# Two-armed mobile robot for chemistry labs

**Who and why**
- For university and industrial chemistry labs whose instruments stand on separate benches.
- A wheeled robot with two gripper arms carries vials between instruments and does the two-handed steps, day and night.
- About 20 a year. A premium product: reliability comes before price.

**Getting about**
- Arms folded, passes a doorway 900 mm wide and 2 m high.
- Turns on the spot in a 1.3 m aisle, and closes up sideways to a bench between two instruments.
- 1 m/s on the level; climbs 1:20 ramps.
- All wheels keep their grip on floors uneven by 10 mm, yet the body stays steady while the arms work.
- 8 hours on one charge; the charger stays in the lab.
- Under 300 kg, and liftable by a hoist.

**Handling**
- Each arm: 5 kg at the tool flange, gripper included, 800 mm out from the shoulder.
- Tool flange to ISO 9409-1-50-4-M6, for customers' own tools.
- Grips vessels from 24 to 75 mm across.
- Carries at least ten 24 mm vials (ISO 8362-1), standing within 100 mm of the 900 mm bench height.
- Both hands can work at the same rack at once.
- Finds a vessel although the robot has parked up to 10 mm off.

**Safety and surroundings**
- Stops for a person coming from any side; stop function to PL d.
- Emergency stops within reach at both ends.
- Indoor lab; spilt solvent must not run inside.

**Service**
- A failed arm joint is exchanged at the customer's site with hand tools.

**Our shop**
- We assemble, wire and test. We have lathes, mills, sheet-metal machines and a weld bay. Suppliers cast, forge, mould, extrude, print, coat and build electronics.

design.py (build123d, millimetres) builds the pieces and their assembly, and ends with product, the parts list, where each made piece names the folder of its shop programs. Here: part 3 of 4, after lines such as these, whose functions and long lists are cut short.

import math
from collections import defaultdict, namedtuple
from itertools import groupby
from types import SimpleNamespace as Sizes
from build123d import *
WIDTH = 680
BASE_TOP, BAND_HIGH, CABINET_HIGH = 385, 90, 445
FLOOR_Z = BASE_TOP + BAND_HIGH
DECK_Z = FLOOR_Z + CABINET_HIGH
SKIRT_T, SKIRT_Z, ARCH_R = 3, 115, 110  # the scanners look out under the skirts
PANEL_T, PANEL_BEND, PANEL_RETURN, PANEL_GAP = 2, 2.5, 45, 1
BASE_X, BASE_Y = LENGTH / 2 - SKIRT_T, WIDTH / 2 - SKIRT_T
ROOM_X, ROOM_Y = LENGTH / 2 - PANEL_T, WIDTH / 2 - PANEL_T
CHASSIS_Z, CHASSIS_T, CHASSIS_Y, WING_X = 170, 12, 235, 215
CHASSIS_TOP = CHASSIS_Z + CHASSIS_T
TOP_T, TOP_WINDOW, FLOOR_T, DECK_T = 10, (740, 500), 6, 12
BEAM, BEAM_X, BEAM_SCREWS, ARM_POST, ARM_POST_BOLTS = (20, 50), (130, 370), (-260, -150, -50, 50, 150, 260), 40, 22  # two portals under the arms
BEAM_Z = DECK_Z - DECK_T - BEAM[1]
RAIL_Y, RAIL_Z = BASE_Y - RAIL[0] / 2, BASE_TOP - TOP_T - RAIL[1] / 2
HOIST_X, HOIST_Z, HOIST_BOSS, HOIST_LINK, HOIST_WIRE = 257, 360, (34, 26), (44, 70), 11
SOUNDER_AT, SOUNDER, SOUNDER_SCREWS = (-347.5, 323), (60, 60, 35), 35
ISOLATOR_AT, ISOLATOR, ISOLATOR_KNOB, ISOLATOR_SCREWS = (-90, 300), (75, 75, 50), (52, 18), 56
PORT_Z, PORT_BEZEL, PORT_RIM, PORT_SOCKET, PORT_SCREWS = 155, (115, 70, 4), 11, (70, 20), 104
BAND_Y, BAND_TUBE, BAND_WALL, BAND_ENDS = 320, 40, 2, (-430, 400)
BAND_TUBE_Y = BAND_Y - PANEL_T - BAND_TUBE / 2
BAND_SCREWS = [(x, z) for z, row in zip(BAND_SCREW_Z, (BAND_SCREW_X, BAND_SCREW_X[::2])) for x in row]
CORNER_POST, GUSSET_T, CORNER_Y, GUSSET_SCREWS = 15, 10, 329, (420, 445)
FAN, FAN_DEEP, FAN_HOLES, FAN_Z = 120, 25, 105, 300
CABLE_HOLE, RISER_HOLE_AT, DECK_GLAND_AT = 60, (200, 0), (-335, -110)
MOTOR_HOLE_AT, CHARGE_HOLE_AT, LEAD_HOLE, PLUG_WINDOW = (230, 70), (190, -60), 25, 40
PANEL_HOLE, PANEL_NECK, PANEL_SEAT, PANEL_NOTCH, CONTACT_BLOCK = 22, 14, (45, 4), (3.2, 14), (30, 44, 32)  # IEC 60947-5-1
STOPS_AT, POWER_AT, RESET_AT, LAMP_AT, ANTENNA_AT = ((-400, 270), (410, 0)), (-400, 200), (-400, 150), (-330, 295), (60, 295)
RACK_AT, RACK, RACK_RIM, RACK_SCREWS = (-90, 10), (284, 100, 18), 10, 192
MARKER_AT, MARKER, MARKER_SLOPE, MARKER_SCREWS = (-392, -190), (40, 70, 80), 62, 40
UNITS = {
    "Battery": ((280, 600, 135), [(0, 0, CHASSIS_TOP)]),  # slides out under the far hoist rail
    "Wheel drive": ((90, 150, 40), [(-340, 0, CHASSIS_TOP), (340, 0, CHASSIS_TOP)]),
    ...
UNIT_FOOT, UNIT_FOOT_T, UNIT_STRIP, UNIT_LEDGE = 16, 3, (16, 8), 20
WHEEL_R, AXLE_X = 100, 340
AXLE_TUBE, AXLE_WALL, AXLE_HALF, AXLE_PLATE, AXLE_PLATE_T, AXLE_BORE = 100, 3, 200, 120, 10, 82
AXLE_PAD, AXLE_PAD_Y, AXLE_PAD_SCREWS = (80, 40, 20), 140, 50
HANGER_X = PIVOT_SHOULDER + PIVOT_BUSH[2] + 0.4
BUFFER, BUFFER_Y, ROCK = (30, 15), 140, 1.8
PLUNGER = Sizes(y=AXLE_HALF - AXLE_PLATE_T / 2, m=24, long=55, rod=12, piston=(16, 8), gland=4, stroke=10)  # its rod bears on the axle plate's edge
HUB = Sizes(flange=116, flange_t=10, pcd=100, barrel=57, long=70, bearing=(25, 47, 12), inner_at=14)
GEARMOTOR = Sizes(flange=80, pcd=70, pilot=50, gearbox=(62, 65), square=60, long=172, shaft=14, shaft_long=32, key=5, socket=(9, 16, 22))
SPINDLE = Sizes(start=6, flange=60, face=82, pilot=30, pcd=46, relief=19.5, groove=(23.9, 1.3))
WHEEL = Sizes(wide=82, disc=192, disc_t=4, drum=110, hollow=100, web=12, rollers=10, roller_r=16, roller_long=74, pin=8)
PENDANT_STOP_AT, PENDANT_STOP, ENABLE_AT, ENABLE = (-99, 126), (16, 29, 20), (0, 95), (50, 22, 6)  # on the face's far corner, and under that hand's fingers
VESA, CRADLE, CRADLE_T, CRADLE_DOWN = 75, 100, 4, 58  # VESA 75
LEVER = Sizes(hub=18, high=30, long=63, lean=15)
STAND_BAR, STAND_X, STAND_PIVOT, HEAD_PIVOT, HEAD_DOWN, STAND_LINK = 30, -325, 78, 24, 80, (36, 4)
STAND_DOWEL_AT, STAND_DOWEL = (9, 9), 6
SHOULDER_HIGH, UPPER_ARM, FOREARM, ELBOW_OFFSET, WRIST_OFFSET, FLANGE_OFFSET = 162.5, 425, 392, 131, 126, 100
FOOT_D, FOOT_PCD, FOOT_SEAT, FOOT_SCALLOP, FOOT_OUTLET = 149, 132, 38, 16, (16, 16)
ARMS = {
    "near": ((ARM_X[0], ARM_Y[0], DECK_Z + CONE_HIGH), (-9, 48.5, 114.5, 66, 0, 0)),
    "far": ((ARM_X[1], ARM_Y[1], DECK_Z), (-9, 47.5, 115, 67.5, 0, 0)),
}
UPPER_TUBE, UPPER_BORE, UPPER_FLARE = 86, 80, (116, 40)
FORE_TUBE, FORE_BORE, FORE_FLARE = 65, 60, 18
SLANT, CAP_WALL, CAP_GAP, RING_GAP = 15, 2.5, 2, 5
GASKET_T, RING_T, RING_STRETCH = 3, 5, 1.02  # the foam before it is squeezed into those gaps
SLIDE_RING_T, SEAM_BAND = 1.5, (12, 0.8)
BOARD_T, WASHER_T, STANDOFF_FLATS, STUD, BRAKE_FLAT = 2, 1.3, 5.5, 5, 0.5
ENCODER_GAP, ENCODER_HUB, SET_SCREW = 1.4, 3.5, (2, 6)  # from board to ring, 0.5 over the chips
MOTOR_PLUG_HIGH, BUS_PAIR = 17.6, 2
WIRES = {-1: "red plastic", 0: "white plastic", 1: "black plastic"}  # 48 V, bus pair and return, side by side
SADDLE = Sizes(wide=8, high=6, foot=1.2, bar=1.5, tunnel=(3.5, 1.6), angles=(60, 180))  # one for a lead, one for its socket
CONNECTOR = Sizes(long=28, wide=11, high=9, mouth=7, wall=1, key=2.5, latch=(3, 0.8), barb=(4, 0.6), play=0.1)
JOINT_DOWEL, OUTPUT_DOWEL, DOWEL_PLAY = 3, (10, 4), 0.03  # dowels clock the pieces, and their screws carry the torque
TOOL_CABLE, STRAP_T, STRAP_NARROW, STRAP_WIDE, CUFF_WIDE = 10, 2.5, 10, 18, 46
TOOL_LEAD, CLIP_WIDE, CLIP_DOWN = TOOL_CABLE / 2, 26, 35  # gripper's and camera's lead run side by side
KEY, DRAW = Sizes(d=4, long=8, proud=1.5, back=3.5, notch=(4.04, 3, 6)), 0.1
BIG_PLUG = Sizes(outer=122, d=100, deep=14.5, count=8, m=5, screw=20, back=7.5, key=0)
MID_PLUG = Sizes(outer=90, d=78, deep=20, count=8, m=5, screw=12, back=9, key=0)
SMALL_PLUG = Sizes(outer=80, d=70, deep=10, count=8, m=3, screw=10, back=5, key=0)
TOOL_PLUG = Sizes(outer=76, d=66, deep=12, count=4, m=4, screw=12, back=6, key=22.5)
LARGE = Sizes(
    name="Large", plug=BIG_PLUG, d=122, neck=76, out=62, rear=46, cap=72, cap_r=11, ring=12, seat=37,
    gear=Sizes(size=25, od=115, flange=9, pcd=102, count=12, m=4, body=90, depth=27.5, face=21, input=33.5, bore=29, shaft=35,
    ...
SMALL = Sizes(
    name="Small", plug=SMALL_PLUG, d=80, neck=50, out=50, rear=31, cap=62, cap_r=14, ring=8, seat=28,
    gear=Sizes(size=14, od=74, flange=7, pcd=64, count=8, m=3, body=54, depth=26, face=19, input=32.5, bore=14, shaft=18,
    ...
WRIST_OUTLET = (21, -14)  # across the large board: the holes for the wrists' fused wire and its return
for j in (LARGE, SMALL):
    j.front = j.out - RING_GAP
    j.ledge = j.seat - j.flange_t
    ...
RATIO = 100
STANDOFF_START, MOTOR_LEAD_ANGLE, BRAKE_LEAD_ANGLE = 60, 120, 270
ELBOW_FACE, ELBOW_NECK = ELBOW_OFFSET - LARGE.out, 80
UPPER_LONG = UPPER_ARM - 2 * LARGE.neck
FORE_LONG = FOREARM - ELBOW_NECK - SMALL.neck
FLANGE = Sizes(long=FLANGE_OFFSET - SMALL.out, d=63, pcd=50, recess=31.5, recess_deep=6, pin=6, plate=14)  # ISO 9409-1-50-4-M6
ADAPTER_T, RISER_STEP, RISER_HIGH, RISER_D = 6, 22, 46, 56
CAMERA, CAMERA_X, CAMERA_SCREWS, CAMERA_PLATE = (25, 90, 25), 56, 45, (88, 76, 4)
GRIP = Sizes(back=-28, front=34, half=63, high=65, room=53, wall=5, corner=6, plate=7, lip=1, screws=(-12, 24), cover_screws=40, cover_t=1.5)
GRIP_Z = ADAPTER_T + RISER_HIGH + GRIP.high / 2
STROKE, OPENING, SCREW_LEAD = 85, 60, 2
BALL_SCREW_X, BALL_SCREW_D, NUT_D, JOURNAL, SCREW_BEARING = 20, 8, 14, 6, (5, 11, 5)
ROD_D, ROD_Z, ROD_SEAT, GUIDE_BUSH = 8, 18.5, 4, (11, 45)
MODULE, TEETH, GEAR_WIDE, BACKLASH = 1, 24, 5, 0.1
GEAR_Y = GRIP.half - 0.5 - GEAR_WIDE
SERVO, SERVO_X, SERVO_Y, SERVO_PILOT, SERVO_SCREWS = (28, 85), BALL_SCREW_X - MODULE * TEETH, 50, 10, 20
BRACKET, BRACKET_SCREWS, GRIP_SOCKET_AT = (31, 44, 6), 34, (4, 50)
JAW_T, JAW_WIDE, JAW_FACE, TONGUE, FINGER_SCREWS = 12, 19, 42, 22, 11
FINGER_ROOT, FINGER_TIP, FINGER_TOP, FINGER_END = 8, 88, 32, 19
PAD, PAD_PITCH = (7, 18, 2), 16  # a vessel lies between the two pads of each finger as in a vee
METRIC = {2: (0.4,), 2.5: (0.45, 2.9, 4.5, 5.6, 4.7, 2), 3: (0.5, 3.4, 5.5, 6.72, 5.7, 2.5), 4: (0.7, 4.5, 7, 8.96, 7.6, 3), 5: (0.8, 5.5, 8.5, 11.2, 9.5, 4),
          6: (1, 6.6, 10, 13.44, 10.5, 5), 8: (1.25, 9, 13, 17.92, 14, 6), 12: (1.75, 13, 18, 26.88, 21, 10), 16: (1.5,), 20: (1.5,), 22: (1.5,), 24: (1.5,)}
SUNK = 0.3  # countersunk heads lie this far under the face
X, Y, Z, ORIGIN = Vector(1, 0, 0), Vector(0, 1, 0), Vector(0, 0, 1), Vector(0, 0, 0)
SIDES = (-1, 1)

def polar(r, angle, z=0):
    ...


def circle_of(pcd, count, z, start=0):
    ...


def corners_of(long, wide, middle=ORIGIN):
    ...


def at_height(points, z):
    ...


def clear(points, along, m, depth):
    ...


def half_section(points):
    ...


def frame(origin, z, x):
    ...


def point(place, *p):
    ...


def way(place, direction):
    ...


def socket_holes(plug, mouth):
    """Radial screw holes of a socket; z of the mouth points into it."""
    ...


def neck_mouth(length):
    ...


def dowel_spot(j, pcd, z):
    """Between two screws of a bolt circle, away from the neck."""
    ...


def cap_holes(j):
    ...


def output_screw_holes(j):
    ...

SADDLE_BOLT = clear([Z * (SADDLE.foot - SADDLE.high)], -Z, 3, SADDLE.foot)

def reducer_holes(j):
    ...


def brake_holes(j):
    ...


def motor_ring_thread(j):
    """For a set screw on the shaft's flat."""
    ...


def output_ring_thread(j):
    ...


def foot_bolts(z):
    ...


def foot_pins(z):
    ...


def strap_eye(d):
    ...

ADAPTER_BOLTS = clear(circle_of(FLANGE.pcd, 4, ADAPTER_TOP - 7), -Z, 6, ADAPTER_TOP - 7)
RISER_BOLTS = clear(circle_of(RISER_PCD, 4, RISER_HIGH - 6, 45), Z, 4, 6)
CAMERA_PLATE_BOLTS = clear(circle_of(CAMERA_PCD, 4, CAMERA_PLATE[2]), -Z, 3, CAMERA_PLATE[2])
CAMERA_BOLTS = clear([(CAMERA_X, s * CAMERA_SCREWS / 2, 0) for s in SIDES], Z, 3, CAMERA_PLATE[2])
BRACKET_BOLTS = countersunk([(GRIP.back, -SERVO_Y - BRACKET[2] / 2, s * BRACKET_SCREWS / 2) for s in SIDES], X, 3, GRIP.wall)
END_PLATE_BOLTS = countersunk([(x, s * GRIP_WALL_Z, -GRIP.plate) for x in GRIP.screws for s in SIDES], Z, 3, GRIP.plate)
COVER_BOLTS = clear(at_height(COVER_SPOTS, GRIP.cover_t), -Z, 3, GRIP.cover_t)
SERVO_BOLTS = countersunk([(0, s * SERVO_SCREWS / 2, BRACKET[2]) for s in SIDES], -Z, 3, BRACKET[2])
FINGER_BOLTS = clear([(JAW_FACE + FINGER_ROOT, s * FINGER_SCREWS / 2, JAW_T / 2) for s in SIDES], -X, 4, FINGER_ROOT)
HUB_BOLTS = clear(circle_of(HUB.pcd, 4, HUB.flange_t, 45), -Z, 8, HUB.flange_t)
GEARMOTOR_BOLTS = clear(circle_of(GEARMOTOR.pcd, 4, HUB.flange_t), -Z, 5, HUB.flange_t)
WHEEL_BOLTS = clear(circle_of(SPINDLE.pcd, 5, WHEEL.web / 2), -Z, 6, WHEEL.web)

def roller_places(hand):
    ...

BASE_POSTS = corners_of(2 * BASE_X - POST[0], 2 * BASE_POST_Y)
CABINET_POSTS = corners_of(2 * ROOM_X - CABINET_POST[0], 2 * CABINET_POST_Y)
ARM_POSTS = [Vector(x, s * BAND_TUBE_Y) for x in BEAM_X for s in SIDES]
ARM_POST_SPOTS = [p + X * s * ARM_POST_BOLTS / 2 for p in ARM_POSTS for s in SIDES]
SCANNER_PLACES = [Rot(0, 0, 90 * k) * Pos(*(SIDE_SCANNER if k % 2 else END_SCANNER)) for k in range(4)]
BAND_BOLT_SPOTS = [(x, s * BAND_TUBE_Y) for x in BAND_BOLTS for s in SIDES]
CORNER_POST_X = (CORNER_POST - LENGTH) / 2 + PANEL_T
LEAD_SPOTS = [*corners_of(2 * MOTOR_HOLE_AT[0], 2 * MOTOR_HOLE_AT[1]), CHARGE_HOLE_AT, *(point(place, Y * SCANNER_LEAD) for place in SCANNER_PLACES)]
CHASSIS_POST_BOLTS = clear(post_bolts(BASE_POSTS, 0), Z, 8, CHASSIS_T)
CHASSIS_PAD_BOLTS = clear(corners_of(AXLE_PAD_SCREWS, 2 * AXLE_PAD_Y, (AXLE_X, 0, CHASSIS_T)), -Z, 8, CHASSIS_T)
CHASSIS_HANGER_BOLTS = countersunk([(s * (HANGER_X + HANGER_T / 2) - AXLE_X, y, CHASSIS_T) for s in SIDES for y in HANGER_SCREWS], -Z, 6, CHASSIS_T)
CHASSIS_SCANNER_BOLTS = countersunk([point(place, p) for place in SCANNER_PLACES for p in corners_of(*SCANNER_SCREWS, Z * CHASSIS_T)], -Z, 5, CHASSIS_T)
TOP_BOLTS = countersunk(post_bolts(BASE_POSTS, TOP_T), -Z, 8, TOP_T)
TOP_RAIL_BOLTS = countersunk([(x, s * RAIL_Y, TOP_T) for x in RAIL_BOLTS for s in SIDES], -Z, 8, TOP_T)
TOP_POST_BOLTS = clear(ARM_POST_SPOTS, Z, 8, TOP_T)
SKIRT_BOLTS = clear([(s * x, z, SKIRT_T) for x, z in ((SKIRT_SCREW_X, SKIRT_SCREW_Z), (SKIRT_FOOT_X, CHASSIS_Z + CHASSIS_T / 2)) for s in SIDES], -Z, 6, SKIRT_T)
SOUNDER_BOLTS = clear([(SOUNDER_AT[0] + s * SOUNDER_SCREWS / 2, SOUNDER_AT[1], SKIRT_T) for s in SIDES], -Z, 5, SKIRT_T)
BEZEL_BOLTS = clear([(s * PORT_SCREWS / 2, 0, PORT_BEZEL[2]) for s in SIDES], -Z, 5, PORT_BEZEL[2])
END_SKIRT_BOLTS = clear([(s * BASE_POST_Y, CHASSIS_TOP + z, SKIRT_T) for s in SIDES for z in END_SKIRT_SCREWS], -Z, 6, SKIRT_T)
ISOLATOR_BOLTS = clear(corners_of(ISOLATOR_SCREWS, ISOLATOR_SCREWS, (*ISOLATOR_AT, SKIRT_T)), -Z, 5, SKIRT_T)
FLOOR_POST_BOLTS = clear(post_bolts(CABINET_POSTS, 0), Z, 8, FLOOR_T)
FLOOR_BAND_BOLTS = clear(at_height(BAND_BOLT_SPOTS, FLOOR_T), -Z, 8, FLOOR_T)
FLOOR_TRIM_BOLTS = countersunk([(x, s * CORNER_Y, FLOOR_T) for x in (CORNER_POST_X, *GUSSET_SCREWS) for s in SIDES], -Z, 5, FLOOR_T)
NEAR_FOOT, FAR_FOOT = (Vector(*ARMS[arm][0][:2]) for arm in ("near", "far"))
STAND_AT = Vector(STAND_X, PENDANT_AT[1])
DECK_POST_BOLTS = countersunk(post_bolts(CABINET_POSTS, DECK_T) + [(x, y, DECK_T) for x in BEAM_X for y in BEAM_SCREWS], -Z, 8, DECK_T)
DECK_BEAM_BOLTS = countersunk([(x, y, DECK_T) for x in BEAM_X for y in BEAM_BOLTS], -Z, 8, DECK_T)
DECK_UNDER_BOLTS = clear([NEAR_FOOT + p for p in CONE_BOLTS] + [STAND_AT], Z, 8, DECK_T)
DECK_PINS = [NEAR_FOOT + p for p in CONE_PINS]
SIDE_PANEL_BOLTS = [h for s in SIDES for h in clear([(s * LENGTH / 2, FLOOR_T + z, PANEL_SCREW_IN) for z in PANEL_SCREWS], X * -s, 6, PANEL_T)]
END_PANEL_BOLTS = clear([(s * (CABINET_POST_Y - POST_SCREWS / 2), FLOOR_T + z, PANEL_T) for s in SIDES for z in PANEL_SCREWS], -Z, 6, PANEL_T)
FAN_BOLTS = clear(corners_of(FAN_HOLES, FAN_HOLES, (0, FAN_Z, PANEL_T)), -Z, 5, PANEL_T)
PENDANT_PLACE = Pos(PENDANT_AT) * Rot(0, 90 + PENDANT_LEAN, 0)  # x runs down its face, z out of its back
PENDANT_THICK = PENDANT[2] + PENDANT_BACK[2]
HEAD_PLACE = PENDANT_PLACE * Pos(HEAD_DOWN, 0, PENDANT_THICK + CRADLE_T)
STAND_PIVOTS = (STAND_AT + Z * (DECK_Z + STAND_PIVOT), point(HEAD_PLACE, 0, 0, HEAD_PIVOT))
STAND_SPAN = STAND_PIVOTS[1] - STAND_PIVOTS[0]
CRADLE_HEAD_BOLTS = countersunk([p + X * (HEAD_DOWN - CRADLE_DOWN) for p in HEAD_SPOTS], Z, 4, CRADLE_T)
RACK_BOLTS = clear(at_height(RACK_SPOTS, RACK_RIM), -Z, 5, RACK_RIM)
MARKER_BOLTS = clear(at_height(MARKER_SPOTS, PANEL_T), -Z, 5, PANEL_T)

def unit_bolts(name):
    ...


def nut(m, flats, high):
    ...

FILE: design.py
def make_lock_nut():
    with BuildPart() as locking:
        add(nut(8, 13, 6.8))
        revolve(half_section([(4, 6.8), (6.1, 6.8), (6.1, 9.2, 0.9), (4, 9.2)]), Axis.Z)
    return locking.part


def dowel(d, long):
    with BuildPart() as pin:
        revolve(half_section([(0, 0), (d / 2, 0, d / 10), (d / 2, long, d / 10), (0, long)]), Axis.Z)
    return pin.part


def make_set_screw():
    m, long = SET_SCREW
    with BuildPart() as grub:
        revolve(half_section([(0, -long), (m / 2, -long, m / 8), (m / 2, 0), (0, 0)]), Axis.Z)
        with BuildSketch():
            RegularPolygon(0.45, 6, major_radius=False)
        extrude(amount=-m, mode=Mode.SUBTRACT)
    return grub.part


def screw(kind, m, long):
    _, _, cap, flat, button, key = METRIC[m]
    head = {"Cap": [(m / 2, 0), (cap / 2, 0), (cap / 2, m, m / 10)], "Countersunk": [(m / 2, (m - flat) / 2), (flat / 2, 0)],
            "Button": [(m / 2, 0), (button / 2, 0), (button / 2 - 0.1 * m, 0.25 * m), (0.5 * m, 0.55 * m)]}[kind]
    top = head[-1][1]
    with BuildPart() as bolt:
        revolve(half_section([(0, -long), (m / 2, -long, m / 10), *head, (0, top)]), Axis.Z)
        with BuildSketch(Plane.XY.offset(top)):
            RegularPolygon(key / 2 if kind == "Cap" else 0.4 * key, 6, major_radius=False)
        extrude(amount=-0.45 * m, mode=Mode.SUBTRACT)
    return bolt.part


# ================================================================ putting it together
PLACES, BODIES = defaultdict(list), defaultdict(list, frame=[])
JOINS, JOINTS, COUPLES, FOLLOWERS, BENDS, DRIVES, STOPS, CABLES, TOOLS, WHEELS, GROUPS = ([] for _ in range(11))
HERE = Location()


def copy_of(piece, place, body="frame"):
    PLACES[piece].append(place)
    BODIES[body].append(f"{piece}-{len(PLACES[piece])}")
    return BODIES[body][-1]


class Bench:
    """The steps by which the robot, or a group that is built aside, goes together."""

    def __init__(self, name, *first):
        self.name, self.steps = name, [{"put": list(first)}]

    def put(self, names, side, travel=60):
        self.steps.append({"put": list(names), "from": tuple(side), "travel": travel})
        return names

    def add(self, piece, place, side, body="frame", travel=60):
        """One copy, which comes from that side of its own place."""
        return self.put([copy_of(piece, place, body)], way(place, side), travel)[0]

    def take(self, group, side, travel=60):
        GROUPS.append({"group": group.name, "steps": group.steps})
        self.put(["@" + group.name], side, travel)

    def screws(self, piece, holes, place=HERE, body="frame", reach=2):
        long = float(piece.rpartition("x")[2])
        for _, row in groupby(holes, lambda h: tuple(h.along)):
            row = list(row)
            heads = [place * Plane(h.at + h.along * (SUNK if h.sink else 0), z_dir=-h.along).location for h in row]
            self.put([copy_of(piece, head, body) for head in heads], way(place, -row[0].along), long + reach)

    def pin(self, piece, place, side, host, body):
        JOINS.append([self.add(piece, place, side, body, 25), host, "press"])

    def wrap(self, piece, place, body, join, *hosts):
        band = copy_of(piece, place, body)
        self.steps.append({"put": [band], "in_place": "wound"})
        JOINS.extend([band, host, join] for host in hosts)

    def socket(self, saddle, seat, body):
        """A lead's socket, tied to its saddle."""
        socket = self.add("Lead socket", seat, Z, body, 15)
        self.wrap("Socket tie", seat, body, "tie", saddle, socket)
        return Sizes(copy=socket, seat=seat, body=body)

    def plug(self, socket):
        JOINS.append([self.add("Lead plug", socket.seat, X, socket.body, 8), socket.copy, "snap"])

    def key(self, plug, mouth, host, body):
        """The pin of the spigot that goes into this mouth."""
        self.pin(f"Dowel {KEY.d}x{KEY.long}", mouth * Rot(0, 0, plug.key) * frame((plug.d / 2 + KEY.proud, 0, KEY.back), -X, Z), -Z, host, body)

    def couple(self, plug, mouth, body):
        """Each head bears on the side of its countersink that lies toward the mouth."""
        seats = [h._replace(at=h.at - (way(mouth, Z) + h.along) * DRAW) for h in socket_holes(plug, mouth)]
        self.screws(f"Countersunk screw M{plug.m}x{plug.screw}", seats, body=body, reach=40)


def hinge(name, on, moves, place, axis=Z, **more):
    JOINTS.append({"name": name, "type": "hinge", "on": on, "moves": moves, "at": tuple(place.position), "axis": tuple(way(place, axis)), **more})


def bearing(bench, name, place, side, shaft, shaft_body, seat_body):
    inner, outer = bench.put([copy_of(f"{name} inner ring", place, shaft_body), copy_of(f"{name} outer ring", place, seat_body)], way(place, side), 80)
    JOINS.append([inner, shaft, "press"])
    return outer


def cable(d, corners, finish="black rubber", bend=3.2):
    """A cable along (body, point) corners, each rounded to bend diameters where there is room."""
    points = [Vector(p) for _, p in corners]
    legs = [b - a for a, b in zip(points, points[1:])]
    wish = [0, *(max(bend * d * math.tan(math.radians(a.get_angle(b)) / 2), d / 2) for a, b in zip(legs, legs[1:])), 0]
    share = [min(1, leg.length / (a + b or 1)) for leg, a, b in zip(legs, wish, wish[1:])]
    cut = [0, *(w * min(a, b) for w, a, b in zip(wish[1:], share, share[1:])), 0]
    through = []
    for k, leg in enumerate(legs):
        along = leg.normalized()
        start, end = points[k] + along * cut[k], points[k + 1] - along * cut[k + 1]
        through.append([corners[k][0], tuple(start), tuple(along)])
        if (end - start).length > 0.5:
            through.append([corners[k + 1][0], tuple(end), tuple(along)])
    CABLES.append({"d": d, "finish": finish, "through": through})


def on(body, place, *points):
    return [(body, point(place, Vector(p))) for p in points]

def alongside(corners, offset):
    """The same way, moved aside by an offset that stays square to it."""
    points, moved = [p for _, p in corners], []
    for k, (body, p) in enumerate(corners):
        heading = (points[min(k + 1, len(points) - 1)] - points[max(k - 1, 0)]).normalized()
        offset = (offset - heading * offset.dot(heading)).normalized() * offset.length
        moved.append((body, p + offset))
    return moved


def abreast(corners, right):
    """The same corners for a wire that lies so far to the right, seen from +z."""
    points = [Vector(p) for p in corners]
    sides = [(b - a).cross(Z).normalized() for a, b in zip(points, points[1:])]
    return [p + (a + b) * (right / (1 + a.dot(b))) for p, a, b in zip(points, sides[:1] + sides, sides + sides[-1:])]


def lane(gauge, k):
    return k * (gauge.wire + BUS_PAIR) / 2


def lay_lead(gauge, corners):
    for k, finish in WIRES.items():
        cable(gauge.wire if k else BUS_PAIR, corners(k, lane(gauge, k)), finish)


def fit_tube_lead(bench, j, gauge, place, turned, own, other):
    """The lead that twists in the cable tube: tied to the bridge at one end and to the output flange at the other, where it ends in its socket."""
    top, web = place * frame(Z * (j.board_z - BOARD_T), -Z, X), turned * Pos(0, 0, j.face + j.web)
    seats = [web * Rot(0, 0, angle) * Pos(j.saddle_r, 0, SADDLE.high) * Rot(0, 0, turn) for angle, turn in zip(SADDLE.angles, (0, 90))]
    saddles = bench.put([copy_of("Tie saddle", seat, other) for seat in seats], way(web, Z), 20)
    for seat in seats:
        bench.screws("Button screw M3x6", SADDLE_BOLT, seat, other)
    bridge = bench.add(f"{j.name} lead bridge", top, Z, own, 20)
    bench.wrap(f"{gauge.name} lead tie", top * Pos(j.tie_x, 0, j.bridge), own, "tie", bridge)
    bench.wrap(f"{gauge.name} lead tie", seats[0], other, "tie", saddles[0])

    r, over, middle = j.saddle_r, gauge.wire / 2, SADDLE.high + CONNECTOR.high / 2
    twist = way(place, X).get_signed_angle(way(seats[0], -X), way(place, Z))

    def corners(k, right):
        hole, high = Vector(j.wire_rows[0], WRIST_OUTLET[k > 0] if k and gauge is not j else -k * j.wire_pitch), j.bridge + over
        bow = [Z * (SADDLE.high + over), polar(2.4 * r, SADDLE.angles[0], SADDLE.high + over), (-r, 2.5 * r, middle), (-r, CONNECTOR.long / 2, middle)]
        return (on(own, top, hole - Z * BOARD_T, hole + Z * high, (j.tie_x + 5, -right, high), (0, -right, high), (0, -right, -20))
                + on(own, place, polar(right, 90 + twist / 2)) + on(other, seats[0], (-r, -right, -25)) + on(other, web, *abreast(bow, right)))

    lay_lead(gauge, corners)
    return bench.socket(saddles[1], seats[1], other)


def build_joint(name, j, place, mate, own, other, angle, gauge, carried=False):
    """One joint. own: the link with its housing; other: the link on its output, clocked like mate; gauge: the size of the lead through it, if it has one;
    carried: the housing is the side that moves."""
    size, g, rotor, front = j.name, j.gear, f"{name} rotor", way(place, Z)
    turned = frame(place.position, front, way(mate, X))

    def part(piece, body, where=place):
        return copy_of(f"{size} {piece}", where, body)

    def standoffs(long, z):
        bench.put([copy_of(f"Standoff M3x{long}", place * frame(p, -Z, (p.X, p.Y, 0)), own) for p in circle_of(j.standoff_pcd, 3, z, STANDOFF_START)], -front)

    def encoder_ring(word, thread, body, where):
        ring = Bench(f"{name} {word} encoder", part(f"{word} encoder ring", body, where))
        ring.add("Set screw M2x6", where * frame(thread.at - X * (thread.depth - SET_SCREW[1]), X, Z), Z, body, 20)
        bench.take(ring, -front)

    case, output, wave = part("reducer housing", own), part("reducer output", other, turned), part("wave generator", rotor)
    bench = Bench(f"{name} joint", case, output, wave)
    shaft = bench.add(f"{size} rotor shaft", place, -Z, rotor)
    bench.screws(f"Cap screw M{g.in_m}x{j.shaft_screw}", clear(circle_of(g.in_pcd, 6, j.hub_end), Z, g.in_m, 0), place, rotor)
    magnets = bench.add(f"{size} motor rotor", place, -Z, rotor)
    bush = bench.add(f"{size} tube bush", place, -Z, rotor)
    bearing(bench, f"{size} rotor bearing", place * Pos(0, 0, j.floor - j.bearing[2]), -Z, shaft, rotor, own)

    cartridge = part("motor cartridge", own)
    motor = Bench(f"{name} motor", cartridge)
    motor.add(f"{size} wave washer", place, Z, own, 80)
    stack, _ = motor.put([part("motor stator", own), part("motor winding", own)], front, 80)
    bench.take(motor, -front, 100)
    standoffs(j.standoffs[0], j.back)
    bench.put([part("brake body", own), part("brake disc", rotor)], -front)
    bench.screws(f"Cap screw M{j.brake.m}x{j.brake.screw}", brake_holes(j), place, own)
    encoder_ring("motor", *motor_ring_thread(j), rotor, place)
    housing = part("joint housing", own)
    shell = Bench(f"{name} housing", housing)
    shell.pin(f"Dowel {JOINT_DOWEL}x{j.dowel}", place * Pos(dowel_spot(j, g.pcd, j.seat + g.flange - j.dowel)), Z, housing, own)
    bench.take(shell, -front, 130)
    bench.screws(f"Cap screw M{g.m}x{j.gear_screw}", reducer_holes(j), place, own)

    flange, spigot_at = part("output flange", other, turned), turned * Pos(0, 0, j.out)
    hollow = Bench(f"{name} output", flange)
    hollow.pin(f"Dowel {JOINT_DOWEL}x{OUTPUT_DOWEL[0]}", turned * Pos(dowel_spot(j, g.out_pcd, j.face - OUTPUT_DOWEL[1])), -Z, flange, other)
    hollow.key(j.plug, spigot_at, flange, other)
    tube = hollow.add(f"{size} cable tube", turned, -Z, other)
    liner = hollow.add(f"{size} tube liner", turned, Z, other, 130)
    bench.take(hollow, front, 130)
    bench.screws(f"Cap screw M{g.m}x{j.out_screw}", output_screw_holes(j), turned, other)
    bench.add(f"{size} slide ring", turned * Pos(0, 0, j.front), Z, other)
    bench.add(f"{size} flat ring", turned * Pos(0, 0, (j.front + SLIDE_RING_T + j.out - RING_T) / 2), Z, other)
    encoder_ring("output", *output_ring_thread(j), other, turned)
    bench.add(f"{size} drive board", place * frame(Z * j.board_z, -Z, X), Z, own)
    standoffs(j.standoffs[1], j.board_z - BOARD_T)
    outlet = gauge and fit_tube_lead(bench, j, gauge, place, turned, own, other)
    gasket = bench.add(f"{size} cap gasket", place * Pos(0, 0, -j.rear) * Rot(0, SLANT, 0) * Pos(0, 0, -GASKET_T), -Z, own)
    bench.add(f"{size} joint cap", place, -Z, own)
    bench.screws("Countersunk screw M3x8", cap_holes(j), place, own)

    JOINS.extend([[stack, cartridge, "glue"], [magnets, shaft, "glue"], [bush, shaft, "press"], [tube, flange, "press"], [liner, tube, "glue"], [gasket, housing, "glue"]])
    hinge(name, *((other, own) if carried else (own, other)), place, -Z if carried else Z, range=[-360 - angle, 360 - angle])
    hinge(rotor, own, rotor, place)
    COUPLES.append({"follows": rotor, "drive": name, "ratio": -RATIO, "between": [wave, output], "unit": True})
    DRIVES.append({"joint": name, "by": [stack, magnets], "rated": j.rated, "peak": j.peak, "speed": 180, "brake": True})
    (motor_plug, brake_plug), coils, plug_top = j.lead_plugs, j.motor.at - j.motor.ends, j.board_z + MOTOR_PLUG_HIGH
    knee = 0.3 * (coils - plug_top)
    cable(j.lead[1] - 1.5, on(own, place, *(polar(r, MOTOR_LEAD_ANGLE, z) for r, z in
                                            ((j.lead[0] / 2, coils), (j.lead[0] / 2, coils - knee), (motor_plug, plug_top + knee), (motor_plug, j.board_z)))),
          "orange plastic", bend=3)
    cable(1.2, on(own, place, *(polar(r, BRAKE_LEAD_ANGLE, z) for r, z in
                                ((j.brake.d / 2, j.back - 7), (brake_plug, j.back - 7), (brake_plug, j.board_z)))), "blue plastic")
    return Sizes(j=j, place=place, own=own, other=other, bench=bench, housing=housing, front=front, neck=way(place, X),
                 mouth=place * neck_mouth(j.neck), spigot=spigot_at, socket=outlet)


def from_board(joint, k, right):
    """A wire of the neck's lead: from the board's underside to the gap beside the motor."""
    j = joint.j
    hole = Vector(j.wire_rows[1], k * j.wire_pitch, j.board_z)
    return on(joint.own, joint.place, hole - Z * BOARD_T, hole + Z * 6, (j.cartridge / 2 + 3.5, right, j.back - 5))


def through_neck(joint, k, right):
    j = joint.j
    return from_board(joint, k, right) + on(joint.own, joint.place, (j.cartridge / 2 + 3.5, right, 0), (j.neck + 10, right, 0))


def into_plug(socket, right, reach):
    """The last corners of a lead that swings into its plug from the side."""
    middle = CONNECTOR.high / 2
    return on(socket.body, socket.seat, *abreast([(CONNECTOR.long / 2, 0, middle), (2.5 * reach, 0, middle), (2.5 * reach, 2 * reach, middle + 2),
                                                  (reach, 2 * reach, middle + 2)], right)[2::-1])


def neck_loop(joint, socket, k, right):
    """A loop in the neck lets the plug reach its socket while the coupling stands 40 apart."""
    j, r = joint.j, joint.j.saddle_r
    high = j.neck - j.cartridge / 2 - 3
    loop = abreast([(r, -2.5 * r, high), (r, -1.1 * r, high), (-1.7 * r, -1.9 * r, high + 3), (j.back - 5, 0, high)], right)[2:0:-1]
    return from_board(joint, k, right) + on(joint.own, joint.mouth, *loop) + into_plug(socket, right, r)


def build_gripper(arm, flange, hand):
    centre = flange * Pos(0, 0, GRIP_Z)
    spindle, pinion, across = f"{arm} ball screw", f"{arm} servo", way(centre, Y)

    def along_y(x, y, z=0, side=1):
        return centre * frame((x, y, z), Y * side, X)

    jaws = {s: f"{arm} {word} jaw" for s, word in zip(SIDES, ("right", "left"))}
    seats = {s: along_y(BALL_SCREW_X, s * (OPENING / 2 + PAD[2]), side=s) for s in SIDES}
    ball_screw = copy_of("Ball screw", along_y(BALL_SCREW_X, 0, side=-1), spindle)
    nuts = {s: copy_of("Ball nut", seats[s], jaws[s]) for s in SIDES}
    slides = Bench(f"{arm} jaws", ball_screw, *nuts.values())
    carriers = {s: slides.add("Jaw carrier", seats[s], Z, jaws[s]) for s in SIDES}
    for s in SIDES:
        bush = slides.add("Jaw bush", seats[s] * Pos(0, ROD_Z, JAW_T), Z, jaws[s])
        JOINS.extend([[nuts[s], carriers[s], "press"], [bush, carriers[s], "glue"]])
    wheel = slides.add("Gripper gear", along_y(BALL_SCREW_X, -GEAR_Y, side=-1), Z, spindle)
    slides.put([copy_of("Guide rod", along_y(BALL_SCREW_X, 0, s * ROD_Z), hand) for s in SIDES], across, 150)
    collars = {}
    for s in SIDES:
        collars[s] = slides.add("Stop sleeve", along_y(BALL_SCREW_X, s * GRIP.half, side=s) * Pos(0, ROD_Z, 0), Z, hand)
        bearing(slides, "Screw bearing", along_y(BALL_SCREW_X, s * GRIP.half, side=s), Z, ball_screw, spindle, hand)
        slides.add("Gripper end plate", along_y(0, s * GRIP.half, side=-s), -Z, hand)

    servo_at, half_tooth = along_y(SERVO_X, -SERVO_Y, side=-1), Rot(0, 0, 180 / TEETH)
    servo, servo_shaft = copy_of("Gripper servo", servo_at, hand), copy_of("Gripper servo shaft", servo_at * half_tooth, pinion)
    drive = Bench(f"{arm} gripper drive", servo, servo_shaft)
    drive.add("Servo bracket", servo_at, Z, hand)
    drive.screws("Countersunk screw M3x10", SERVO_BOLTS, servo_at, hand)
    gear = drive.add("Gripper gear", along_y(SERVO_X, -GEAR_Y, side=-1) * half_tooth, Z, pinion)
    JOINS.extend([[wheel, ball_screw, "glue"], [gear, servo_shaft, "glue"]])  # keyed, with retaining compound

    riser_at = flange * Pos(0, 0, ADAPTER_T)
    plate_at = riser_at * Pos(0, 0, RISER_STEP)
    bench = Bench(f"{arm} gripper", copy_of("Gripper riser", riser_at, hand))
    bench.add("Camera plate", plate_at, Z, hand)
    bench.screws("Cap screw M3x10", CAMERA_PLATE_BOLTS, plate_at, hand)
    case = Bench(f"{arm} gripper case", copy_of("Gripper housing", centre, hand))
    case.add("Tool connector", centre * frame((*GRIP_SOCKET_AT, -GRIP.high / 2), -Z, X), Z, hand)
    bench.take(case, way(centre, Z))
    bench.screws("Cap screw M4x12", RISER_BOLTS, riser_at, hand)
    bench.take(drive, way(centre, X), 80)
    bench.screws("Countersunk screw M3x10", BRACKET_BOLTS, centre, hand)
    bench.take(slides, way(centre, X), 80)
    for s in SIDES:
        bench.screws("Countersunk screw M3x12", END_PLATE_BOLTS, along_y(0, s * GRIP.half, side=-s), hand)
    cover_at = centre * frame(X * GRIP.front, X, Y)
    cover = copy_of("Gripper cover", cover_at, hand)
    lid = Bench(f"{arm} gripper cover", cover)
    brush = lid.add("Strip brush", cover_at, -Z, hand)
    JOINS.append([brush, cover, "glue"])
    BENDS.extend([brush, carrier] for carrier in carriers.values())
    bench.take(lid, way(centre, X))
    bench.screws("Button screw M3x8", COVER_BOLTS, cover_at, hand)
    bench.add("Camera", plate_at * Pos(CAMERA_X, 0, CAMERA_PLATE[2]), X, hand)
    bench.screws("Cap screw M3x10", CAMERA_BOLTS, plate_at, hand)
    pads = []
    for s in SIDES:
        finger_at = along_y(0, s * (OPENING / 2 + PAD[2] + JAW_T / 2) + JAW_T / 2, side=-1)
        finger = bench.add("Finger", finger_at, X, jaws[s])
        bench.screws("Cap screw M4x16", FINGER_BOLTS, finger_at, jaws[s])
        for back in (0, PAD_PITCH):
            pads.append(bench.add("Finger pad", along_y(FINGER_TIP - PAD[0] / 2 - 1 - back, s * OPENING / 2, FINGER_TOP - FINGER_END / 2, s), -Z, jaws[s], 10))
            JOINS.append([pads[-1], finger, "glue"])

    grip, travel = f"{arm} grip", [-OPENING / 2, (STROKE - OPENING) / 2]
    for s, name in zip(SIDES, (grip, f"{arm} second jaw")):
        JOINTS.append({"name": name, "type": "slide", "on": hand, "moves": jaws[s], "at": tuple(point(seats[s], 0, ROD_Z, 0)), "axis": tuple(across * s), "range": travel})
        STOPS.extend([{"joint": name, "at": travel[0], "between": pads[::2]}, {"joint": name, "at": travel[1], "between": [BODIES[jaws[s]][2], collars[s]]}])
    hinge(spindle, hand, spindle, along_y(BALL_SCREW_X, 0))
    hinge(pinion, hand, pinion, servo_at, -Z)
    COUPLES.extend([{"follows": spindle, "drive": grip, "ratio": 360 / SCREW_LEAD, "between": [ball_screw, nuts[-1]], "unit": True},
                    {"follows": f"{arm} second jaw", "drive": spindle, "ratio": SCREW_LEAD / 360, "between": [nuts[1], ball_screw], "unit": True},
                    {"follows": pinion, "drive": spindle, "ratio": -1, "between": [gear, wheel]}])
    DRIVES.append({"joint": grip, "by": [servo, servo_shaft], "rated": 235, "peak": 470, "speed": 75, "brake": True})
    return bench


def build_arm(robot, arm):
    foot_at, q = Pos(ARMS[arm][0]), ARMS[arm][1]
    shoulder, upper, fore, wrist1, wrist2, hand = (f"{arm} {link}" for link in ("shoulder link", "upper arm", "forearm", "wrist 1 link", "wrist 2 link", "hand"))
    f1 = foot_at * Pos(0, 0, SHOULDER_HIGH) * Rot(0, 0, q[0])
    f2 = f1 * Pos(0, -LARGE.neck - LARGE.out, 0) * Rot(0, q[1], 0)
    f3 = f2 * Pos(-UPPER_ARM, ELBOW_OFFSET, 0) * Rot(0, -q[2], 0)
    f4 = f3 * Pos(-FOREARM, -WRIST_OFFSET, 0) * Rot(0, q[3], 0)
    f5 = f4 * Pos(-SMALL.out - SMALL.neck, 0, 0) * Rot(q[4], 0, 0)
    f6 = f5 * Pos(0, 0, FLANGE_OFFSET) * Rot(0, 0, q[5])
    elbow_at = f3 * frame(ORIGIN, -Y, -X)
    j1 = build_joint(f"{arm} base", LARGE, f1 * frame(ORIGIN, -Z, -Y), foot_at, shoulder, "frame", q[0] - 180, LARGE, carried=True)  # at zero the cable clip is over the outlet
    j2 = build_joint(f"{arm} shoulder", LARGE, f2 * frame(ORIGIN, Y, -X), j1.mouth, upper, shoulder, -q[1], LARGE, carried=True)
    j3 = build_joint(f"{arm} elbow", LARGE, f2 * frame(X * -UPPER_ARM, Y, X), elbow_at, upper, fore, -q[2], SMALL)
    j4 = build_joint(f"{arm} wrist 1", SMALL, f3 * frame(X * -FOREARM, -Y, X), f4 * Rot(0, 0, 180), fore, wrist1, -q[3], SMALL)
    j5 = build_joint(f"{arm} wrist 2", SMALL, f4 * frame(ORIGIN, -X, Y), f5 * neck_mouth(SMALL.neck), wrist1, wrist2, -q[4], SMALL)
    j6 = build_joint(f"{arm} wrist 3", SMALL, f5, f6, wrist2, hand, q[5], None)
    upper_at, fore_at = f2 * frame(X * -LARGE.neck, -X, Z), f3 * frame(X * -ELBOW_NECK, -X, Z)

    pins = robot.put([copy_of("Dowel 8x20", foot_at * Pos(p)) for p in foot_pins(-DECK_T)], Z)
    JOINS.extend([pin, "Cone-1" if arm == "near" else "Deck-1", "press"] for pin in pins)
    base = robot.add("Foot", foot_at, Z)
    JOINS.append([robot.add("Foot grommet", foot_at * frame((0, -FOOT_D / 2, FOOT_OUTLET[1]), -Y, X), Z), base, "press"])
    robot.screws("Cap screw M8x50", clear(foot_bolts(FOOT_SEAT), -Z, 8, FOOT_SEAT), foot_at)
    upper_tube = copy_of("Upper arm tube", upper_at, upper)
    keyed = Bench(f"{upper} tube", upper_tube)
    for joint in (j2, j3):
        keyed.key(BIG_PLUG, joint.mouth, upper_tube, upper)
    seat = upper_at * frame((math.sqrt(UPPER_BORE ** 2 - SADDLE.wide ** 2) / 2 - SADDLE.high, 0, UPPER_LONG - CONNECTOR.long / 2), -X, Z)
    saddle = keyed.add("Tie saddle", seat, X, upper, 40)
    JOINS.append([saddle, upper_tube, "glue"])
    j2.bench.take(keyed, j2.neck, 30)
    j2.bench.couple(BIG_PLUG, j2.mouth, upper)
    elbow_socket = j2.bench.socket(saddle, seat, upper)
    j2.bench.plug(j2.socket)
    bench = j1.bench
    bench.take(j2.bench, -j2.front, 30)
    bench.couple(BIG_PLUG, j2.spigot, shoulder)
    bench.plug(elbow_socket)
    bench.take(j3.bench, -j3.neck, 30)
    bench.couple(BIG_PLUG, j3.mouth, upper)
    elbow = copy_of("Elbow", elbow_at, fore)
    link = Bench(f"{fore} link", elbow)
    fore_tube, fore_mouth = copy_of("Forearm tube", fore_at, fore), elbow_at * neck_mouth(ELBOW_NECK)
    keyed = Bench(f"{fore} tube", fore_tube)
    keyed.key(MID_PLUG, fore_mouth, fore_tube, fore)
    keyed.key(SMALL_PLUG, j4.mouth, fore_tube, fore)
    link.take(keyed, way(fore_at, Z), 30)
    link.couple(MID_PLUG, fore_mouth, fore)
    link.take(j4.bench, -j4.neck, 20)
    link.couple(SMALL_PLUG, j4.mouth, fore)
    bench.plug(j3.socket)
    bench.take(link, j3.front, 30)
    bench.couple(BIG_PLUG, j3.spigot, fore)
    extension = copy_of("Wrist extension", j4.spigot, wrist1)
    keyed = Bench(f"{wrist1} extension", extension)
    keyed.key(SMALL_PLUG, j5.mouth, extension, wrist1)
    j5.bench.take(keyed, j5.neck, 20)
    j5.bench.couple(SMALL_PLUG, j5.mouth, wrist1)
    JOINS.append([j5.bench.add("Wrist guard", j5.place, Z, wrist1, 40), j5.housing, "glue"])  # the hex key presses its rim aside at the next coupling
    for inner, outer in ((j4, j5), (j5, j6)):
        bench.plug(inner.socket)
        bench.take(outer.bench, inner.front, 20)
        bench.couple(SMALL_PLUG, inner.spigot, outer.own)
    flange = bench.add("Tool flange", j6.spigot, Z, hand, 20)
    bench.couple(SMALL_PLUG, j6.spigot, hand)
    bench.add("Dowel 6x12", f6 * Pos(polar(FLANGE.pcd / 2, 45, -7)), Z, hand)
    bench.key(TOOL_PLUG, f6 * Pos(0, 0, ADAPTER_T), bench.add("Tool adapter", f6, Z, hand), hand)
    bench.screws("Cap screw M6x20", ADAPTER_BOLTS, f6, hand)
    bench.take(build_gripper(arm, f6, hand), j6.front, 30)
    bench.couple(TOOL_PLUG, f6 * Pos(0, 0, ADAPTER_T), hand)
    bench.plug(j1.socket)
    robot.take(bench, Z, 30)
    robot.couple(BIG_PLUG, j1.spigot, "frame")
    TOOLS.append({"on": flange, "at": tuple(f6.position), "payload_kg": 5})

    # The leads that end in a plug: the controller's in the foot, and one from each neck. The shoulder's ends in the socket for the elbow's.
    controller = list(ARMS).index(arm)
    beneath, below = foot_at.position.Y - socket("Arm controller", 0, controller).Y, BEAM_Z - 12
    end, middle, reach = CONNECTOR.long / 2, CONNECTOR.high / 2, LARGE.saddle_r

    def supply(k, right):
        start, rising = socket("Arm controller", beneath + 5 * k, controller), point(j1.socket.seat, 0, 2 * reach + right, 40)
        return on("frame", HERE, start, *at_height([start, rising], below + 4 * k), rising) + into_plug(j1.socket, right, reach)

    lay_lead(LARGE, supply)
    lay_lead(LARGE, lambda k, right: through_neck(j2, k, right) + on(upper, seat, (-60, -right, middle), (-end, -right, middle)))
    lay_lead(LARGE, lambda k, right: through_neck(j3, k, right)[:-1]
             + on(upper, seat, (-10, 0, 52 - right), (-10, 24, 30 - right), (end + 22, 16 - right, 26), (end + 22, -right, middle), (end, -right, middle)))
    lay_lead(SMALL, lambda k, right: through_neck(j4, k, right) + on(fore, j4.place, (FOREARM, right, 0)) + into_plug(j3.socket, right, reach))
    for joint, outlet in ((j1, j2.socket), (j5, j4.socket), (j6, j5.socket)):
        lay_lead(joint.j, lambda k, right: neck_loop(joint, outlet, k, right))

    # The tool cable slides in its straps. A loop round the foot, under the sweep of the base's neck, pays out a turn each way; so does one at the wrist.
    # A third, behind the elbow, lets the arm stretch out and fold the other way.
    low, high, top, cuff = 54, UPPER_LONG - 56, -STRAP_NARROW / 2, FORE_LONG - 41
    for piece, place, body, link, join in (("Seam band", j1.spigot, "frame", base, "glue"),
                                           ("Seam band", j2.mouth, upper, j2.housing, "glue"),
                                           ("Seam band", j3.mouth, upper, j3.housing, "glue"),
                                           ("Upper arm strap", upper_at * Pos(0, 0, low), upper, upper_tube, "tie"),
                                           ("Upper arm strap", upper_at * Pos(0, 0, high) * Rot(0, 0, 180), upper, upper_tube, "tie"),
                                           ("Elbow strap", fore_at * Pos(0, 0, top) * Rot(0, 0, 180), fore, elbow, "tie"),
                                           ("Forearm cuff", fore_at * Pos(0, 0, cuff) * Rot(0, 0, 220), fore, fore_tube, "tie")):
        robot.wrap(piece, place, body, join, link)  # a strap is closed by its hook and loop
    JOINS.append([robot.add("Cable clip", f1 * Pos(0, 0, -CLIP_DOWN) * Rot(0, 0, 90), X, shoulder), j1.housing, "glue"])
    (x, y), outlet, inlet = GRIP_SOCKET_AT, FOOT_OUTLET[1], GRIP_Z - GRIP.room / 2
    wrap, knee, run, r = map(strap_eye, (UPPER_TUBE, MID_PLUG.outer, FORE_TUBE, LARGE.d))
    slack = {"near": (polar(r + 16, 205, 86), polar(r + 12, 155, 74), polar(r + 30, 120, 10), polar(r + 42, 100, -62), polar(r + 28, 82, -10)),
             "far": (polar(r + 22, 205, 86), polar(r + 70, 170, 40), polar(r + 80, 135, 7), polar(r + 25, 100, 7))}  # behind the foot
    bow = ((-knee - 10, 20, -95), (-15, 90, -105), (-10, 90, -30), (-knee, 45, -45))  # behind the elbow
    loops = {"near": on(wrist1, f4, (-75, 115, 0), (-105, 215, -10)) + on(hand, f6, (x, y + 165, -25), (x, y + 80, -25)),
             "far": on(hand, f6, polar(90, 30, -20), polar(100, -15, 0), *(polar(75, -a, -5) for a in (60, 110, 160)), polar(90, 150, -15), (x - 45, y + 70, -25))}
    shared = (on("frame", foot_at, (0, -18, DECK_Z - DECK_T - foot_at.position.Z), (0, -18, outlet), (0, -FOOT_D / 2 - 1, outlet), (0, -125, outlet), (-42, -112, 72),
                 *slack[arm])
              + on(shoulder, f1, polar(r + 12, 90, -125), polar(r, 90, -CLIP_DOWN - 30), polar(r, 90, 25 - CLIP_DOWN), polar(r + 10, 55, 10), polar(r + 10, 15, 16),
                   (r, -25, 20), (r - 14, -80, 42))
              + on(upper, upper_at, (r, 10, -50), (r, 0, 0), (wrap, 0, low - 18), (wrap, 0, low + 22),
                   *(polar(wrap + 3, -180 * k / 5, low + 22 + (high - low - 44) * k / 5) for k in range(1, 5)), (-wrap, 0, high - 22), (-wrap, 0, high + 20),
                   (-r - 8, 22, high + 52))
              + on(fore, fore_at, (-knee - 14, -40, top - 34), *bow, (-knee, 0, top - 45), (-knee, 0, top + 22), polar(run + 2, 190, top + 70),
                   polar(run, 220, cuff - 40), polar(run, 220, cuff + 34))
              + on(wrist1, f4, (18, 68, 52), (-30, 66, 44)) + loops[arm])
    port = Vector(CAMERA_X, CAMERA[1] / 2, ADAPTER_T + RISER_STEP + CAMERA_PLATE[2] + CAMERA[2] / 2)
    leads = ((socket("Arm controller", beneath - 18, controller), [(x, y, -25), (x, y, inlet)]),
             (socket("Computer", 30 * controller - 70), [port + Y * 50, port]))
    for s, (start, end) in zip(SIDES, leads):
        lead = alongside(shared, X * s * TOOL_LEAD / 2)
        cable(TOOL_LEAD, on("frame", HERE, start, *at_height([start, lead[0][1]], below - 14)) + lead + on(hand, f6, *end), bend=8)
    cable(3, on(hand, f6, (x, y, inlet), (x, y, GRIP_Z), (x, SERVO[1] - SERVO_Y, GRIP_Z)))


def socket(name, y, copy=0):
    """A place on a cased unit's row of sockets."""
    (_, _, high), spots = UNITS[name]
    return Vector(spots[copy]) + Vector(0, y, high + UNIT_STRIP[1])


def build_axle(end, body):
    word = "front" if end > 0 else "rear"
    centre = Pos(end * AXLE_X, 0, WHEEL_R)
    tube = copy_of("Axle tube", centre * Rot(0, 0, 90 - 90 * end), body)
    bench = Bench(f"{word} axle", tube)
    faces = {s: centre * frame(Y * s * AXLE_HALF, Y * s, -Z) for s in SIDES}
    welded = [bench.add("Axle plate", faces[s] * Pos(0, 0, -AXLE_PLATE_T), Z, body) for s in SIDES]
    if end > 0:
        welded += [bench.add("Axle pad", centre * Pos(0, s * AXLE_PAD_Y, AXLE_TUBE / 2), Z) for s in SIDES]
    else:
        welded.append(bench.add("Axle pivot", centre * frame(ORIGIN, X, Y), Z, body, 140))
    JOINS.extend([piece, tube, "weld"] for piece in welded)

    for s, face in faces.items():
        wheel = f"{word} {'left' if s > 0 else 'right'} wheel"
        shaft = copy_of("Wheel shaft", face, wheel)
        drive = Bench(f"{wheel} drive", shaft)
        outer = bearing(drive, "Wheel bearing", face * Pos(0, 0, HUB.long - HUB.bearing[2]), -Z, shaft, wheel, body)
        housing = drive.add("Wheel bearing housing", face, -Z, body, 80)
        inner = bearing(drive, "Wheel bearing", face * Pos(0, 0, HUB.inner_at), -Z, shaft, wheel, body)
        JOINS.extend([ring, housing, "press"] for ring in (outer, inner))
        JOINS.append([drive.add("Circlip", face * Pos(0, 0, HUB.inner_at), -Z, wheel, 20), shaft, "snap"])
        motor = drive.put([copy_of("Wheel motor", face * Rot(0, 0, 90 * end * s), body), copy_of("Wheel motor shaft", face, wheel)], Y * -s)
        JOINS.append([motor[1], shaft, "press"])  # a transition fit whose key carries the torque
        drive.screws("Cap screw M5x20", GEARMOTOR_BOLTS, face, body, reach=80)
        bench.take(drive, Y * s, 200)
        bench.screws("Cap screw M8x20", HUB_BOLTS, face, body)
        middle, hand = face * Pos(0, 0, SPINDLE.face + WHEEL.web / 2), -s * end  # on the floor the rollers' axles form a diamond
        rollers = [copy_of("Mecanum roller", middle * place, wheel) for place in roller_places(hand)]
        bench.put([copy_of("Left mecanum hub" if hand > 0 else "Right mecanum hub", middle, wheel), *rollers], Y * s)
        bench.screws("Cap screw M6x20", WHEEL_BOLTS, middle, wheel)
        hinge(wheel, body, wheel, Pos(middle.position), Y)
        DRIVES.append({"joint": wheel, "by": motor, "rated": 22, "peak": 60, "speed": 690, "brake": True})
        WHEELS.append([wheel, *rollers])
        start, (x, y) = socket("Wheel drive", s * 60, end > 0), (end * MOTOR_HOLE_AT[0], s * MOTOR_HOLE_AT[1])
        cable(8, on("frame", HERE, start, start + Z * 35, (x, y, start.Z + 35))
              + on(body, HERE, (x, y, WHEEL_R), (end * (AXLE_X - GEARMOTOR.square / 2 - GEARMOTOR.socket[0]), y, WHEEL_R)), "orange plastic")

    if end < 0:
        for s in SIDES:
            place = centre * frame(X * s * HANGER_X, X * s, Y * s)
            plate = copy_of("Axle hanger", place)
            hanger = Bench(f"hanger {len(PLACES['Axle hanger'])}", plate)
            JOINS.append([hanger.add("Pivot bush", place, -Z), plate, "press"])
            bench.take(hanger, X * s)
        hinge("rear axle", "frame", body, centre, X, range=[-ROCK, ROCK], holds_by="load")  # the floor sets it, through both rear wheels
        STOPS.extend({"joint": "rear axle", "at": s * ROCK, "between": [tube, f"Axle buffer-{k}"]} for k, s in enumerate(SIDES, 1))
    return bench


def fit_axle_springs(robot):
    for s, word, plate in zip(SIDES, ("right", "left"), ("Axle plate-3", "Axle plate-4")):
        name, place = f"{word} axle spring", Pos(-AXLE_X, s * PLUNGER.y, WHEEL_R + AXLE_PLATE / 2 + PLUNGER.stroke)
        pair = robot.put([copy_of("Axle spring", place), copy_of("Axle spring rod", place, name)], Z)
        robot.add("Spring nut", Pos(-AXLE_X, s * PLUNGER.y, CHASSIS_TOP), Z)
        JOINTS.append({"name": name, "type": "slide", "on": "frame", "moves": name, "at": tuple(place.position), "axis": tuple(Z), "range": [0, PLUNGER.stroke]})
        STOPS.extend({"joint": name, "at": end, "between": pair} for end in (0, PLUNGER.stroke))
        FOLLOWERS.append({"joint": name, "between": [pair[1], plate], "toward": -1})


def fit_units(bench, level, screws):
    for name, (_, spots) in UNITS.items():
        for spot in (s for s in spots if s[2] == level):
            bench.add(name, Pos(spot), Z)
            bench.screws(screws, unit_bolts(name), Pos(spot))


def outward(post, z):
    return Pos(post.X, post.Y, z) * Rot(0, 0, 0 if post.X > 0 else 180)

def build_body():
    chassis_at, top_at, floor_at, deck_at = (Pos(0, 0, z) for z in (CHASSIS_Z, BASE_TOP - TOP_T, FLOOR_Z, DECK_Z - DECK_T))
    robot = Bench("robot", copy_of("Chassis plate", chassis_at))
    JOINS.extend([robot.add("Lead grommet", Pos(p), Z), "Chassis plate-1", "press"] for p in at_height(LEAD_SPOTS, CHASSIS_TOP))
    robot.put([copy_of("Base post", outward(p, CHASSIS_TOP)) for p in BASE_POSTS], Z)
    robot.screws("Cap screw M8x25", CHASSIS_POST_BOLTS, chassis_at)
    robot.put([copy_of("Axle buffer", Pos(-AXLE_X, s * BUFFER_Y, CHASSIS_Z)) for s in SIDES], -Z)
    fit_axle_springs(robot)
    robot.take(build_axle(1, "frame"), -Z)
    robot.screws("Cap screw M8x25", CHASSIS_PAD_BOLTS, chassis_at)
    robot.take(build_axle(-1, "rocking axle"), -Z)
    robot.screws("Countersunk screw M6x25", CHASSIS_HANGER_BOLTS, chassis_at)
    robot.put([copy_of("Safety scanner", chassis_at * place) for place in SCANNER_PLACES], -Z)
    robot.screws("Countersunk screw M5x20", CHASSIS_SCANNER_BOLTS, chassis_at)
    fit_units(robot, CHASSIS_TOP, "Button screw M5x12")
    robot.add("Top plate", top_at, Z)
    robot.screws("Countersunk screw M8x25", TOP_BOLTS, top_at)
    for s in SIDES:
        robot.add("Hoist rail", Pos(0, s * RAIL_Y, RAIL_Z) * Rot(0, 0, 90 + 90 * s), -Y)
    robot.screws("Countersunk screw M8x25", TOP_RAIL_BOLTS, top_at)

    middle = BASE_TOP + BAND_HIGH / 2
    sides = [copy_of("Band side tube", Pos(0, s * BAND_TUBE_Y, middle)) for s in SIDES]
    band = Bench("band", sides[0])
    crosses = band.put([copy_of("Band cross tube", Pos(x - s * (BAND_TUBE / 2 + 6), 0, middle) * Rot(0, 0, 90)) for s, x in zip(SIDES, BAND_ENDS)], Y)
    band.put(sides[1:], Y)
    JOINS.extend([a, b, "weld"] for a in crosses for b in sides)
    for s, tube in zip(SIDES, sides):
        mouths = [frame((x, s * (BAND_Y - PANEL_T), BASE_TOP + z), Y * s, X) for x, z in BAND_SCREWS]
        JOINS.extend([band.add("Rivet nut", mouth, Z), tube, "crimp"] for mouth in mouths)
    robot.take(band, Z)
    robot.put([copy_of("Band sleeve", Pos(p)) for p in at_height(BAND_BOLT_SPOTS + ARM_POST_SPOTS, BASE_TOP)], Z, 100)
    for s in SIDES:
        robot.add("Band cover", frame((0, s * (BAND_Y - PANEL_T / 2) + PANEL_T / 2, BASE_TOP), -Y, X), Z * -s)
        robot.screws("Button screw M5x12", clear([(x, s * BAND_Y, BASE_TOP + z) for x, z in BAND_SCREWS], Y * -s, 5, PANEL_T))

    cabinet = Bench("cabinet frame", copy_of("Cabinet floor", floor_at))
    for s in SIDES:
        cabinet.add("Band corner post", Pos(CORNER_POST_X, s * CORNER_Y, FLOOR_Z), -Z)
        cabinet.add("Band gusset", frame((BAND_ENDS[1], s * CORNER_Y + GUSSET_T / 2, FLOOR_Z), -Y, X), -Y)
    cabinet.screws("Countersunk screw M5x16", FLOOR_TRIM_BOLTS, floor_at)
    cabinet.put([copy_of("Cabinet post", outward(p, FLOOR_Z + FLOOR_T)) for p in CABINET_POSTS], Z)
    cabinet.screws("Cap screw M8x20", FLOOR_POST_BOLTS, floor_at)
    robot.take(cabinet, Z, 120)
    robot.screws("Cap screw M8x110", FLOOR_BAND_BOLTS, floor_at)
    robot.put([copy_of("Arm post", Pos(p)) for p in at_height(ARM_POSTS, FLOOR_Z + FLOOR_T)], Z)
    robot.screws("Cap screw M8x120", TOP_POST_BOLTS, top_at)
    fit_units(robot, FLOOR_Z + FLOOR_T, "Cap screw M5x8")
    robot.put([copy_of("Deck beam", Pos(x, 0, BEAM_Z + BEAM[1] / 2)) for x in BEAM_X], Z)

    deck = Bench("deck", copy_of("Deck", deck_at))
    pins = deck.put([copy_of("Dowel 8x20", deck_at * Pos(p)) for p in DECK_PINS] + [copy_of("Dowel 6x12", Pos(STAND_AT + STAND_DOWEL_AT + Z * (DECK_Z - 6)))], Z)
    JOINS.extend([pin, "Deck-1", "press"] for pin in pins)
    deck.add("Cone", Pos(NEAR_FOOT + Z * DECK_Z), Z)
    deck.add("Stand post", Pos(STAND_AT + Z * DECK_Z), Z)
    deck.screws("Cap screw M8x25", DECK_UNDER_BOLTS, deck_at)
    for piece, spot, behind in (*(("Emergency stop button", p, "Stop contact block") for p in STOPS_AT), ("Power button", POWER_AT, "Contact block"),
                                ("Reset button", RESET_AT, "Contact block"), ("Signal lamp", LAMP_AT, "Panel nut"), ("Antenna", ANTENNA_AT, "Panel nut")):
        deck.add(piece, Pos(*spot, DECK_Z), Z)
        deck.add(behind, Pos(*spot, DECK_Z - PANEL_SEAT[1]) * Rot(180, 0, 0), Z)
    deck.add("Cable gland", Pos(*DECK_GLAND_AT, DECK_Z), Z)
    for piece, spot, holes, long in (("Sample rack", RACK_AT, RACK_BOLTS, 16), ("Marker stand", MARKER_AT, MARKER_BOLTS, 8)):
        deck.add(piece, Pos(*spot, DECK_Z), Z)
        deck.screws(f"Button screw M5x{long}", holes, Pos(*spot, DECK_Z))
    JOINS.append([deck.add("Deck gasket", deck_at, -Z), "Deck-1", "glue"])
    robot.take(deck, Z)
    robot.screws("Countersunk screw M8x80", DECK_BEAM_BOLTS, deck_at)
    robot.screws("Countersunk screw M8x25", DECK_POST_BOLTS, deck_at)
    return robot


def fit_pendant(robot):
    cradle_at = PENDANT_PLACE * Pos(CRADLE_DOWN, 0, PENDANT_THICK)
    cradle = copy_of("Pendant cradle", cradle_at)
    stand = Bench("pendant stand", cradle)
    stand.add("Stand head", HEAD_PLACE, Z)
    stand.screws("Countersunk screw M4x12", CRADLE_HEAD_BOLTS, cradle_at)
    for s in SIDES:
        stand.add("Stand link", frame(STAND_PIVOTS[0] + STAND_SPAN / 2 + Y * s * STAND_BAR / 2, Y * s, STAND_SPAN), Z, travel=10)
    cheek = Y * (STAND_BAR / 2 + STAND_LINK[1])
    stand.screws("Cap screw M8x50", clear([STAND_PIVOTS[1] + cheek], -Y, 8, STAND_BAR))
    stand.add("Clamping lever", frame(STAND_PIVOTS[1] - cheek, -Y, Z) * Rot(0, 0, -LEVER.lean), Z, travel=15)
    robot.take(stand, -X)
    robot.screws("Cap screw M8x50", clear([STAND_PIVOTS[0] - cheek], Y, 8, STAND_BAR))
    robot.add("Lock nut M8", frame(STAND_PIVOTS[0] + cheek, Y, X), Z, travel=15)

    parts = {"Pendant": HERE, "Pendant screen": HERE, "Pendant stop button": frame(PENDANT_STOP_AT, -Z, X), "Enabling switch": Pos(*ENABLE_AT, PENDANT_THICK)}
    pendant, up = Bench("pendant", *(copy_of(piece, PENDANT_PLACE * place, "pendant") for piece, place in parts.items())), way(cradle_at, -X)
    studs = pendant.put([copy_of("Pendant stud", cradle_at * Pos(p), "pendant") for p in corners_of(VESA, VESA)], way(cradle_at, Z))
    robot.take(pendant, up, CRADLE)
    JOINTS.append({"name": "pendant", "type": "slide", "on": "frame", "moves": "pendant", "at": tuple(cradle_at.position), "axis": tuple(up),
                   "range": [0, CRADLE], "comes_out": True})
    STOPS.append({"joint": "pendant", "at": 0, "between": [studs[-1], cradle]})


def fit_skins(robot):
    for s in SIDES:
        side, end = frame(Y * s * BASE_Y, Y * s, X * -s), frame(X * s * BASE_X, X * s, Y * s)
        if s < 0:
            skirt = Bench("near skirt", copy_of("Near skirt", side))
            skirt.add("Sounder", side * Pos(*SOUNDER_AT), -Z)
            skirt.screws("Button screw M5x12", SOUNDER_BOLTS, side)
            skirt.add("Charging socket", side * Pos(0, PORT_Z), -Z)
            skirt.add("Port bezel", side * Pos(0, PORT_Z, SKIRT_T), Z)
            skirt.screws("Button screw M5x12", BEZEL_BOLTS, side * Pos(0, PORT_Z, SKIRT_T))
            robot.take(skirt, -Y, 100)
        else:
            robot.add("Far skirt", side, Z)
        robot.screws("Button screw M5x12", SKIRT_BOLTS[:1], side)
        robot.screws("Black button screw M5x12", SKIRT_BOLTS[1:], side)
        for a in SIDES:
            robot.put([copy_of(piece, side * Pos(a * HOIST_X, HOIST_Z, SKIRT_T)) for piece in ("Hoist swivel", "Hoist link")], Y * s)
        if s < 0:
            skirt = Bench("rear skirt", copy_of("Rear skirt", end))
            skirt.add("Main switch", end * Pos(*ISOLATOR_AT), -Z)
            skirt.screws("Black button screw M5x12", ISOLATOR_BOLTS, end)
            robot.take(skirt, -X, 100)
        else:
            robot.add("End skirt", end, Z)
        robot.screws("Black button screw M5x12", END_SKIRT_BOLTS, end)

        side, end = frame((0, s * WIDTH / 2, FLOOR_Z), Y * -s, X * s), frame((s * ROOM_X, 0, FLOOR_Z), X * s, Y * s)
        robot.add("Side panel", side, -Z)
        robot.screws("Button screw M5x12", SIDE_PANEL_BOLTS, side)
        panel = Bench("front panel" if s > 0 else "rear panel", copy_of("End panel", end))
        panel.add("Fan", end * Pos(0, FAN_Z), -Z)  # the front one blows in, the rear one out
        panel.screws("Button screw M5x12", FAN_BOLTS, end)
        robot.take(panel, X * s)
        robot.screws("Button screw M5x12", END_PANEL_BOLTS, end)
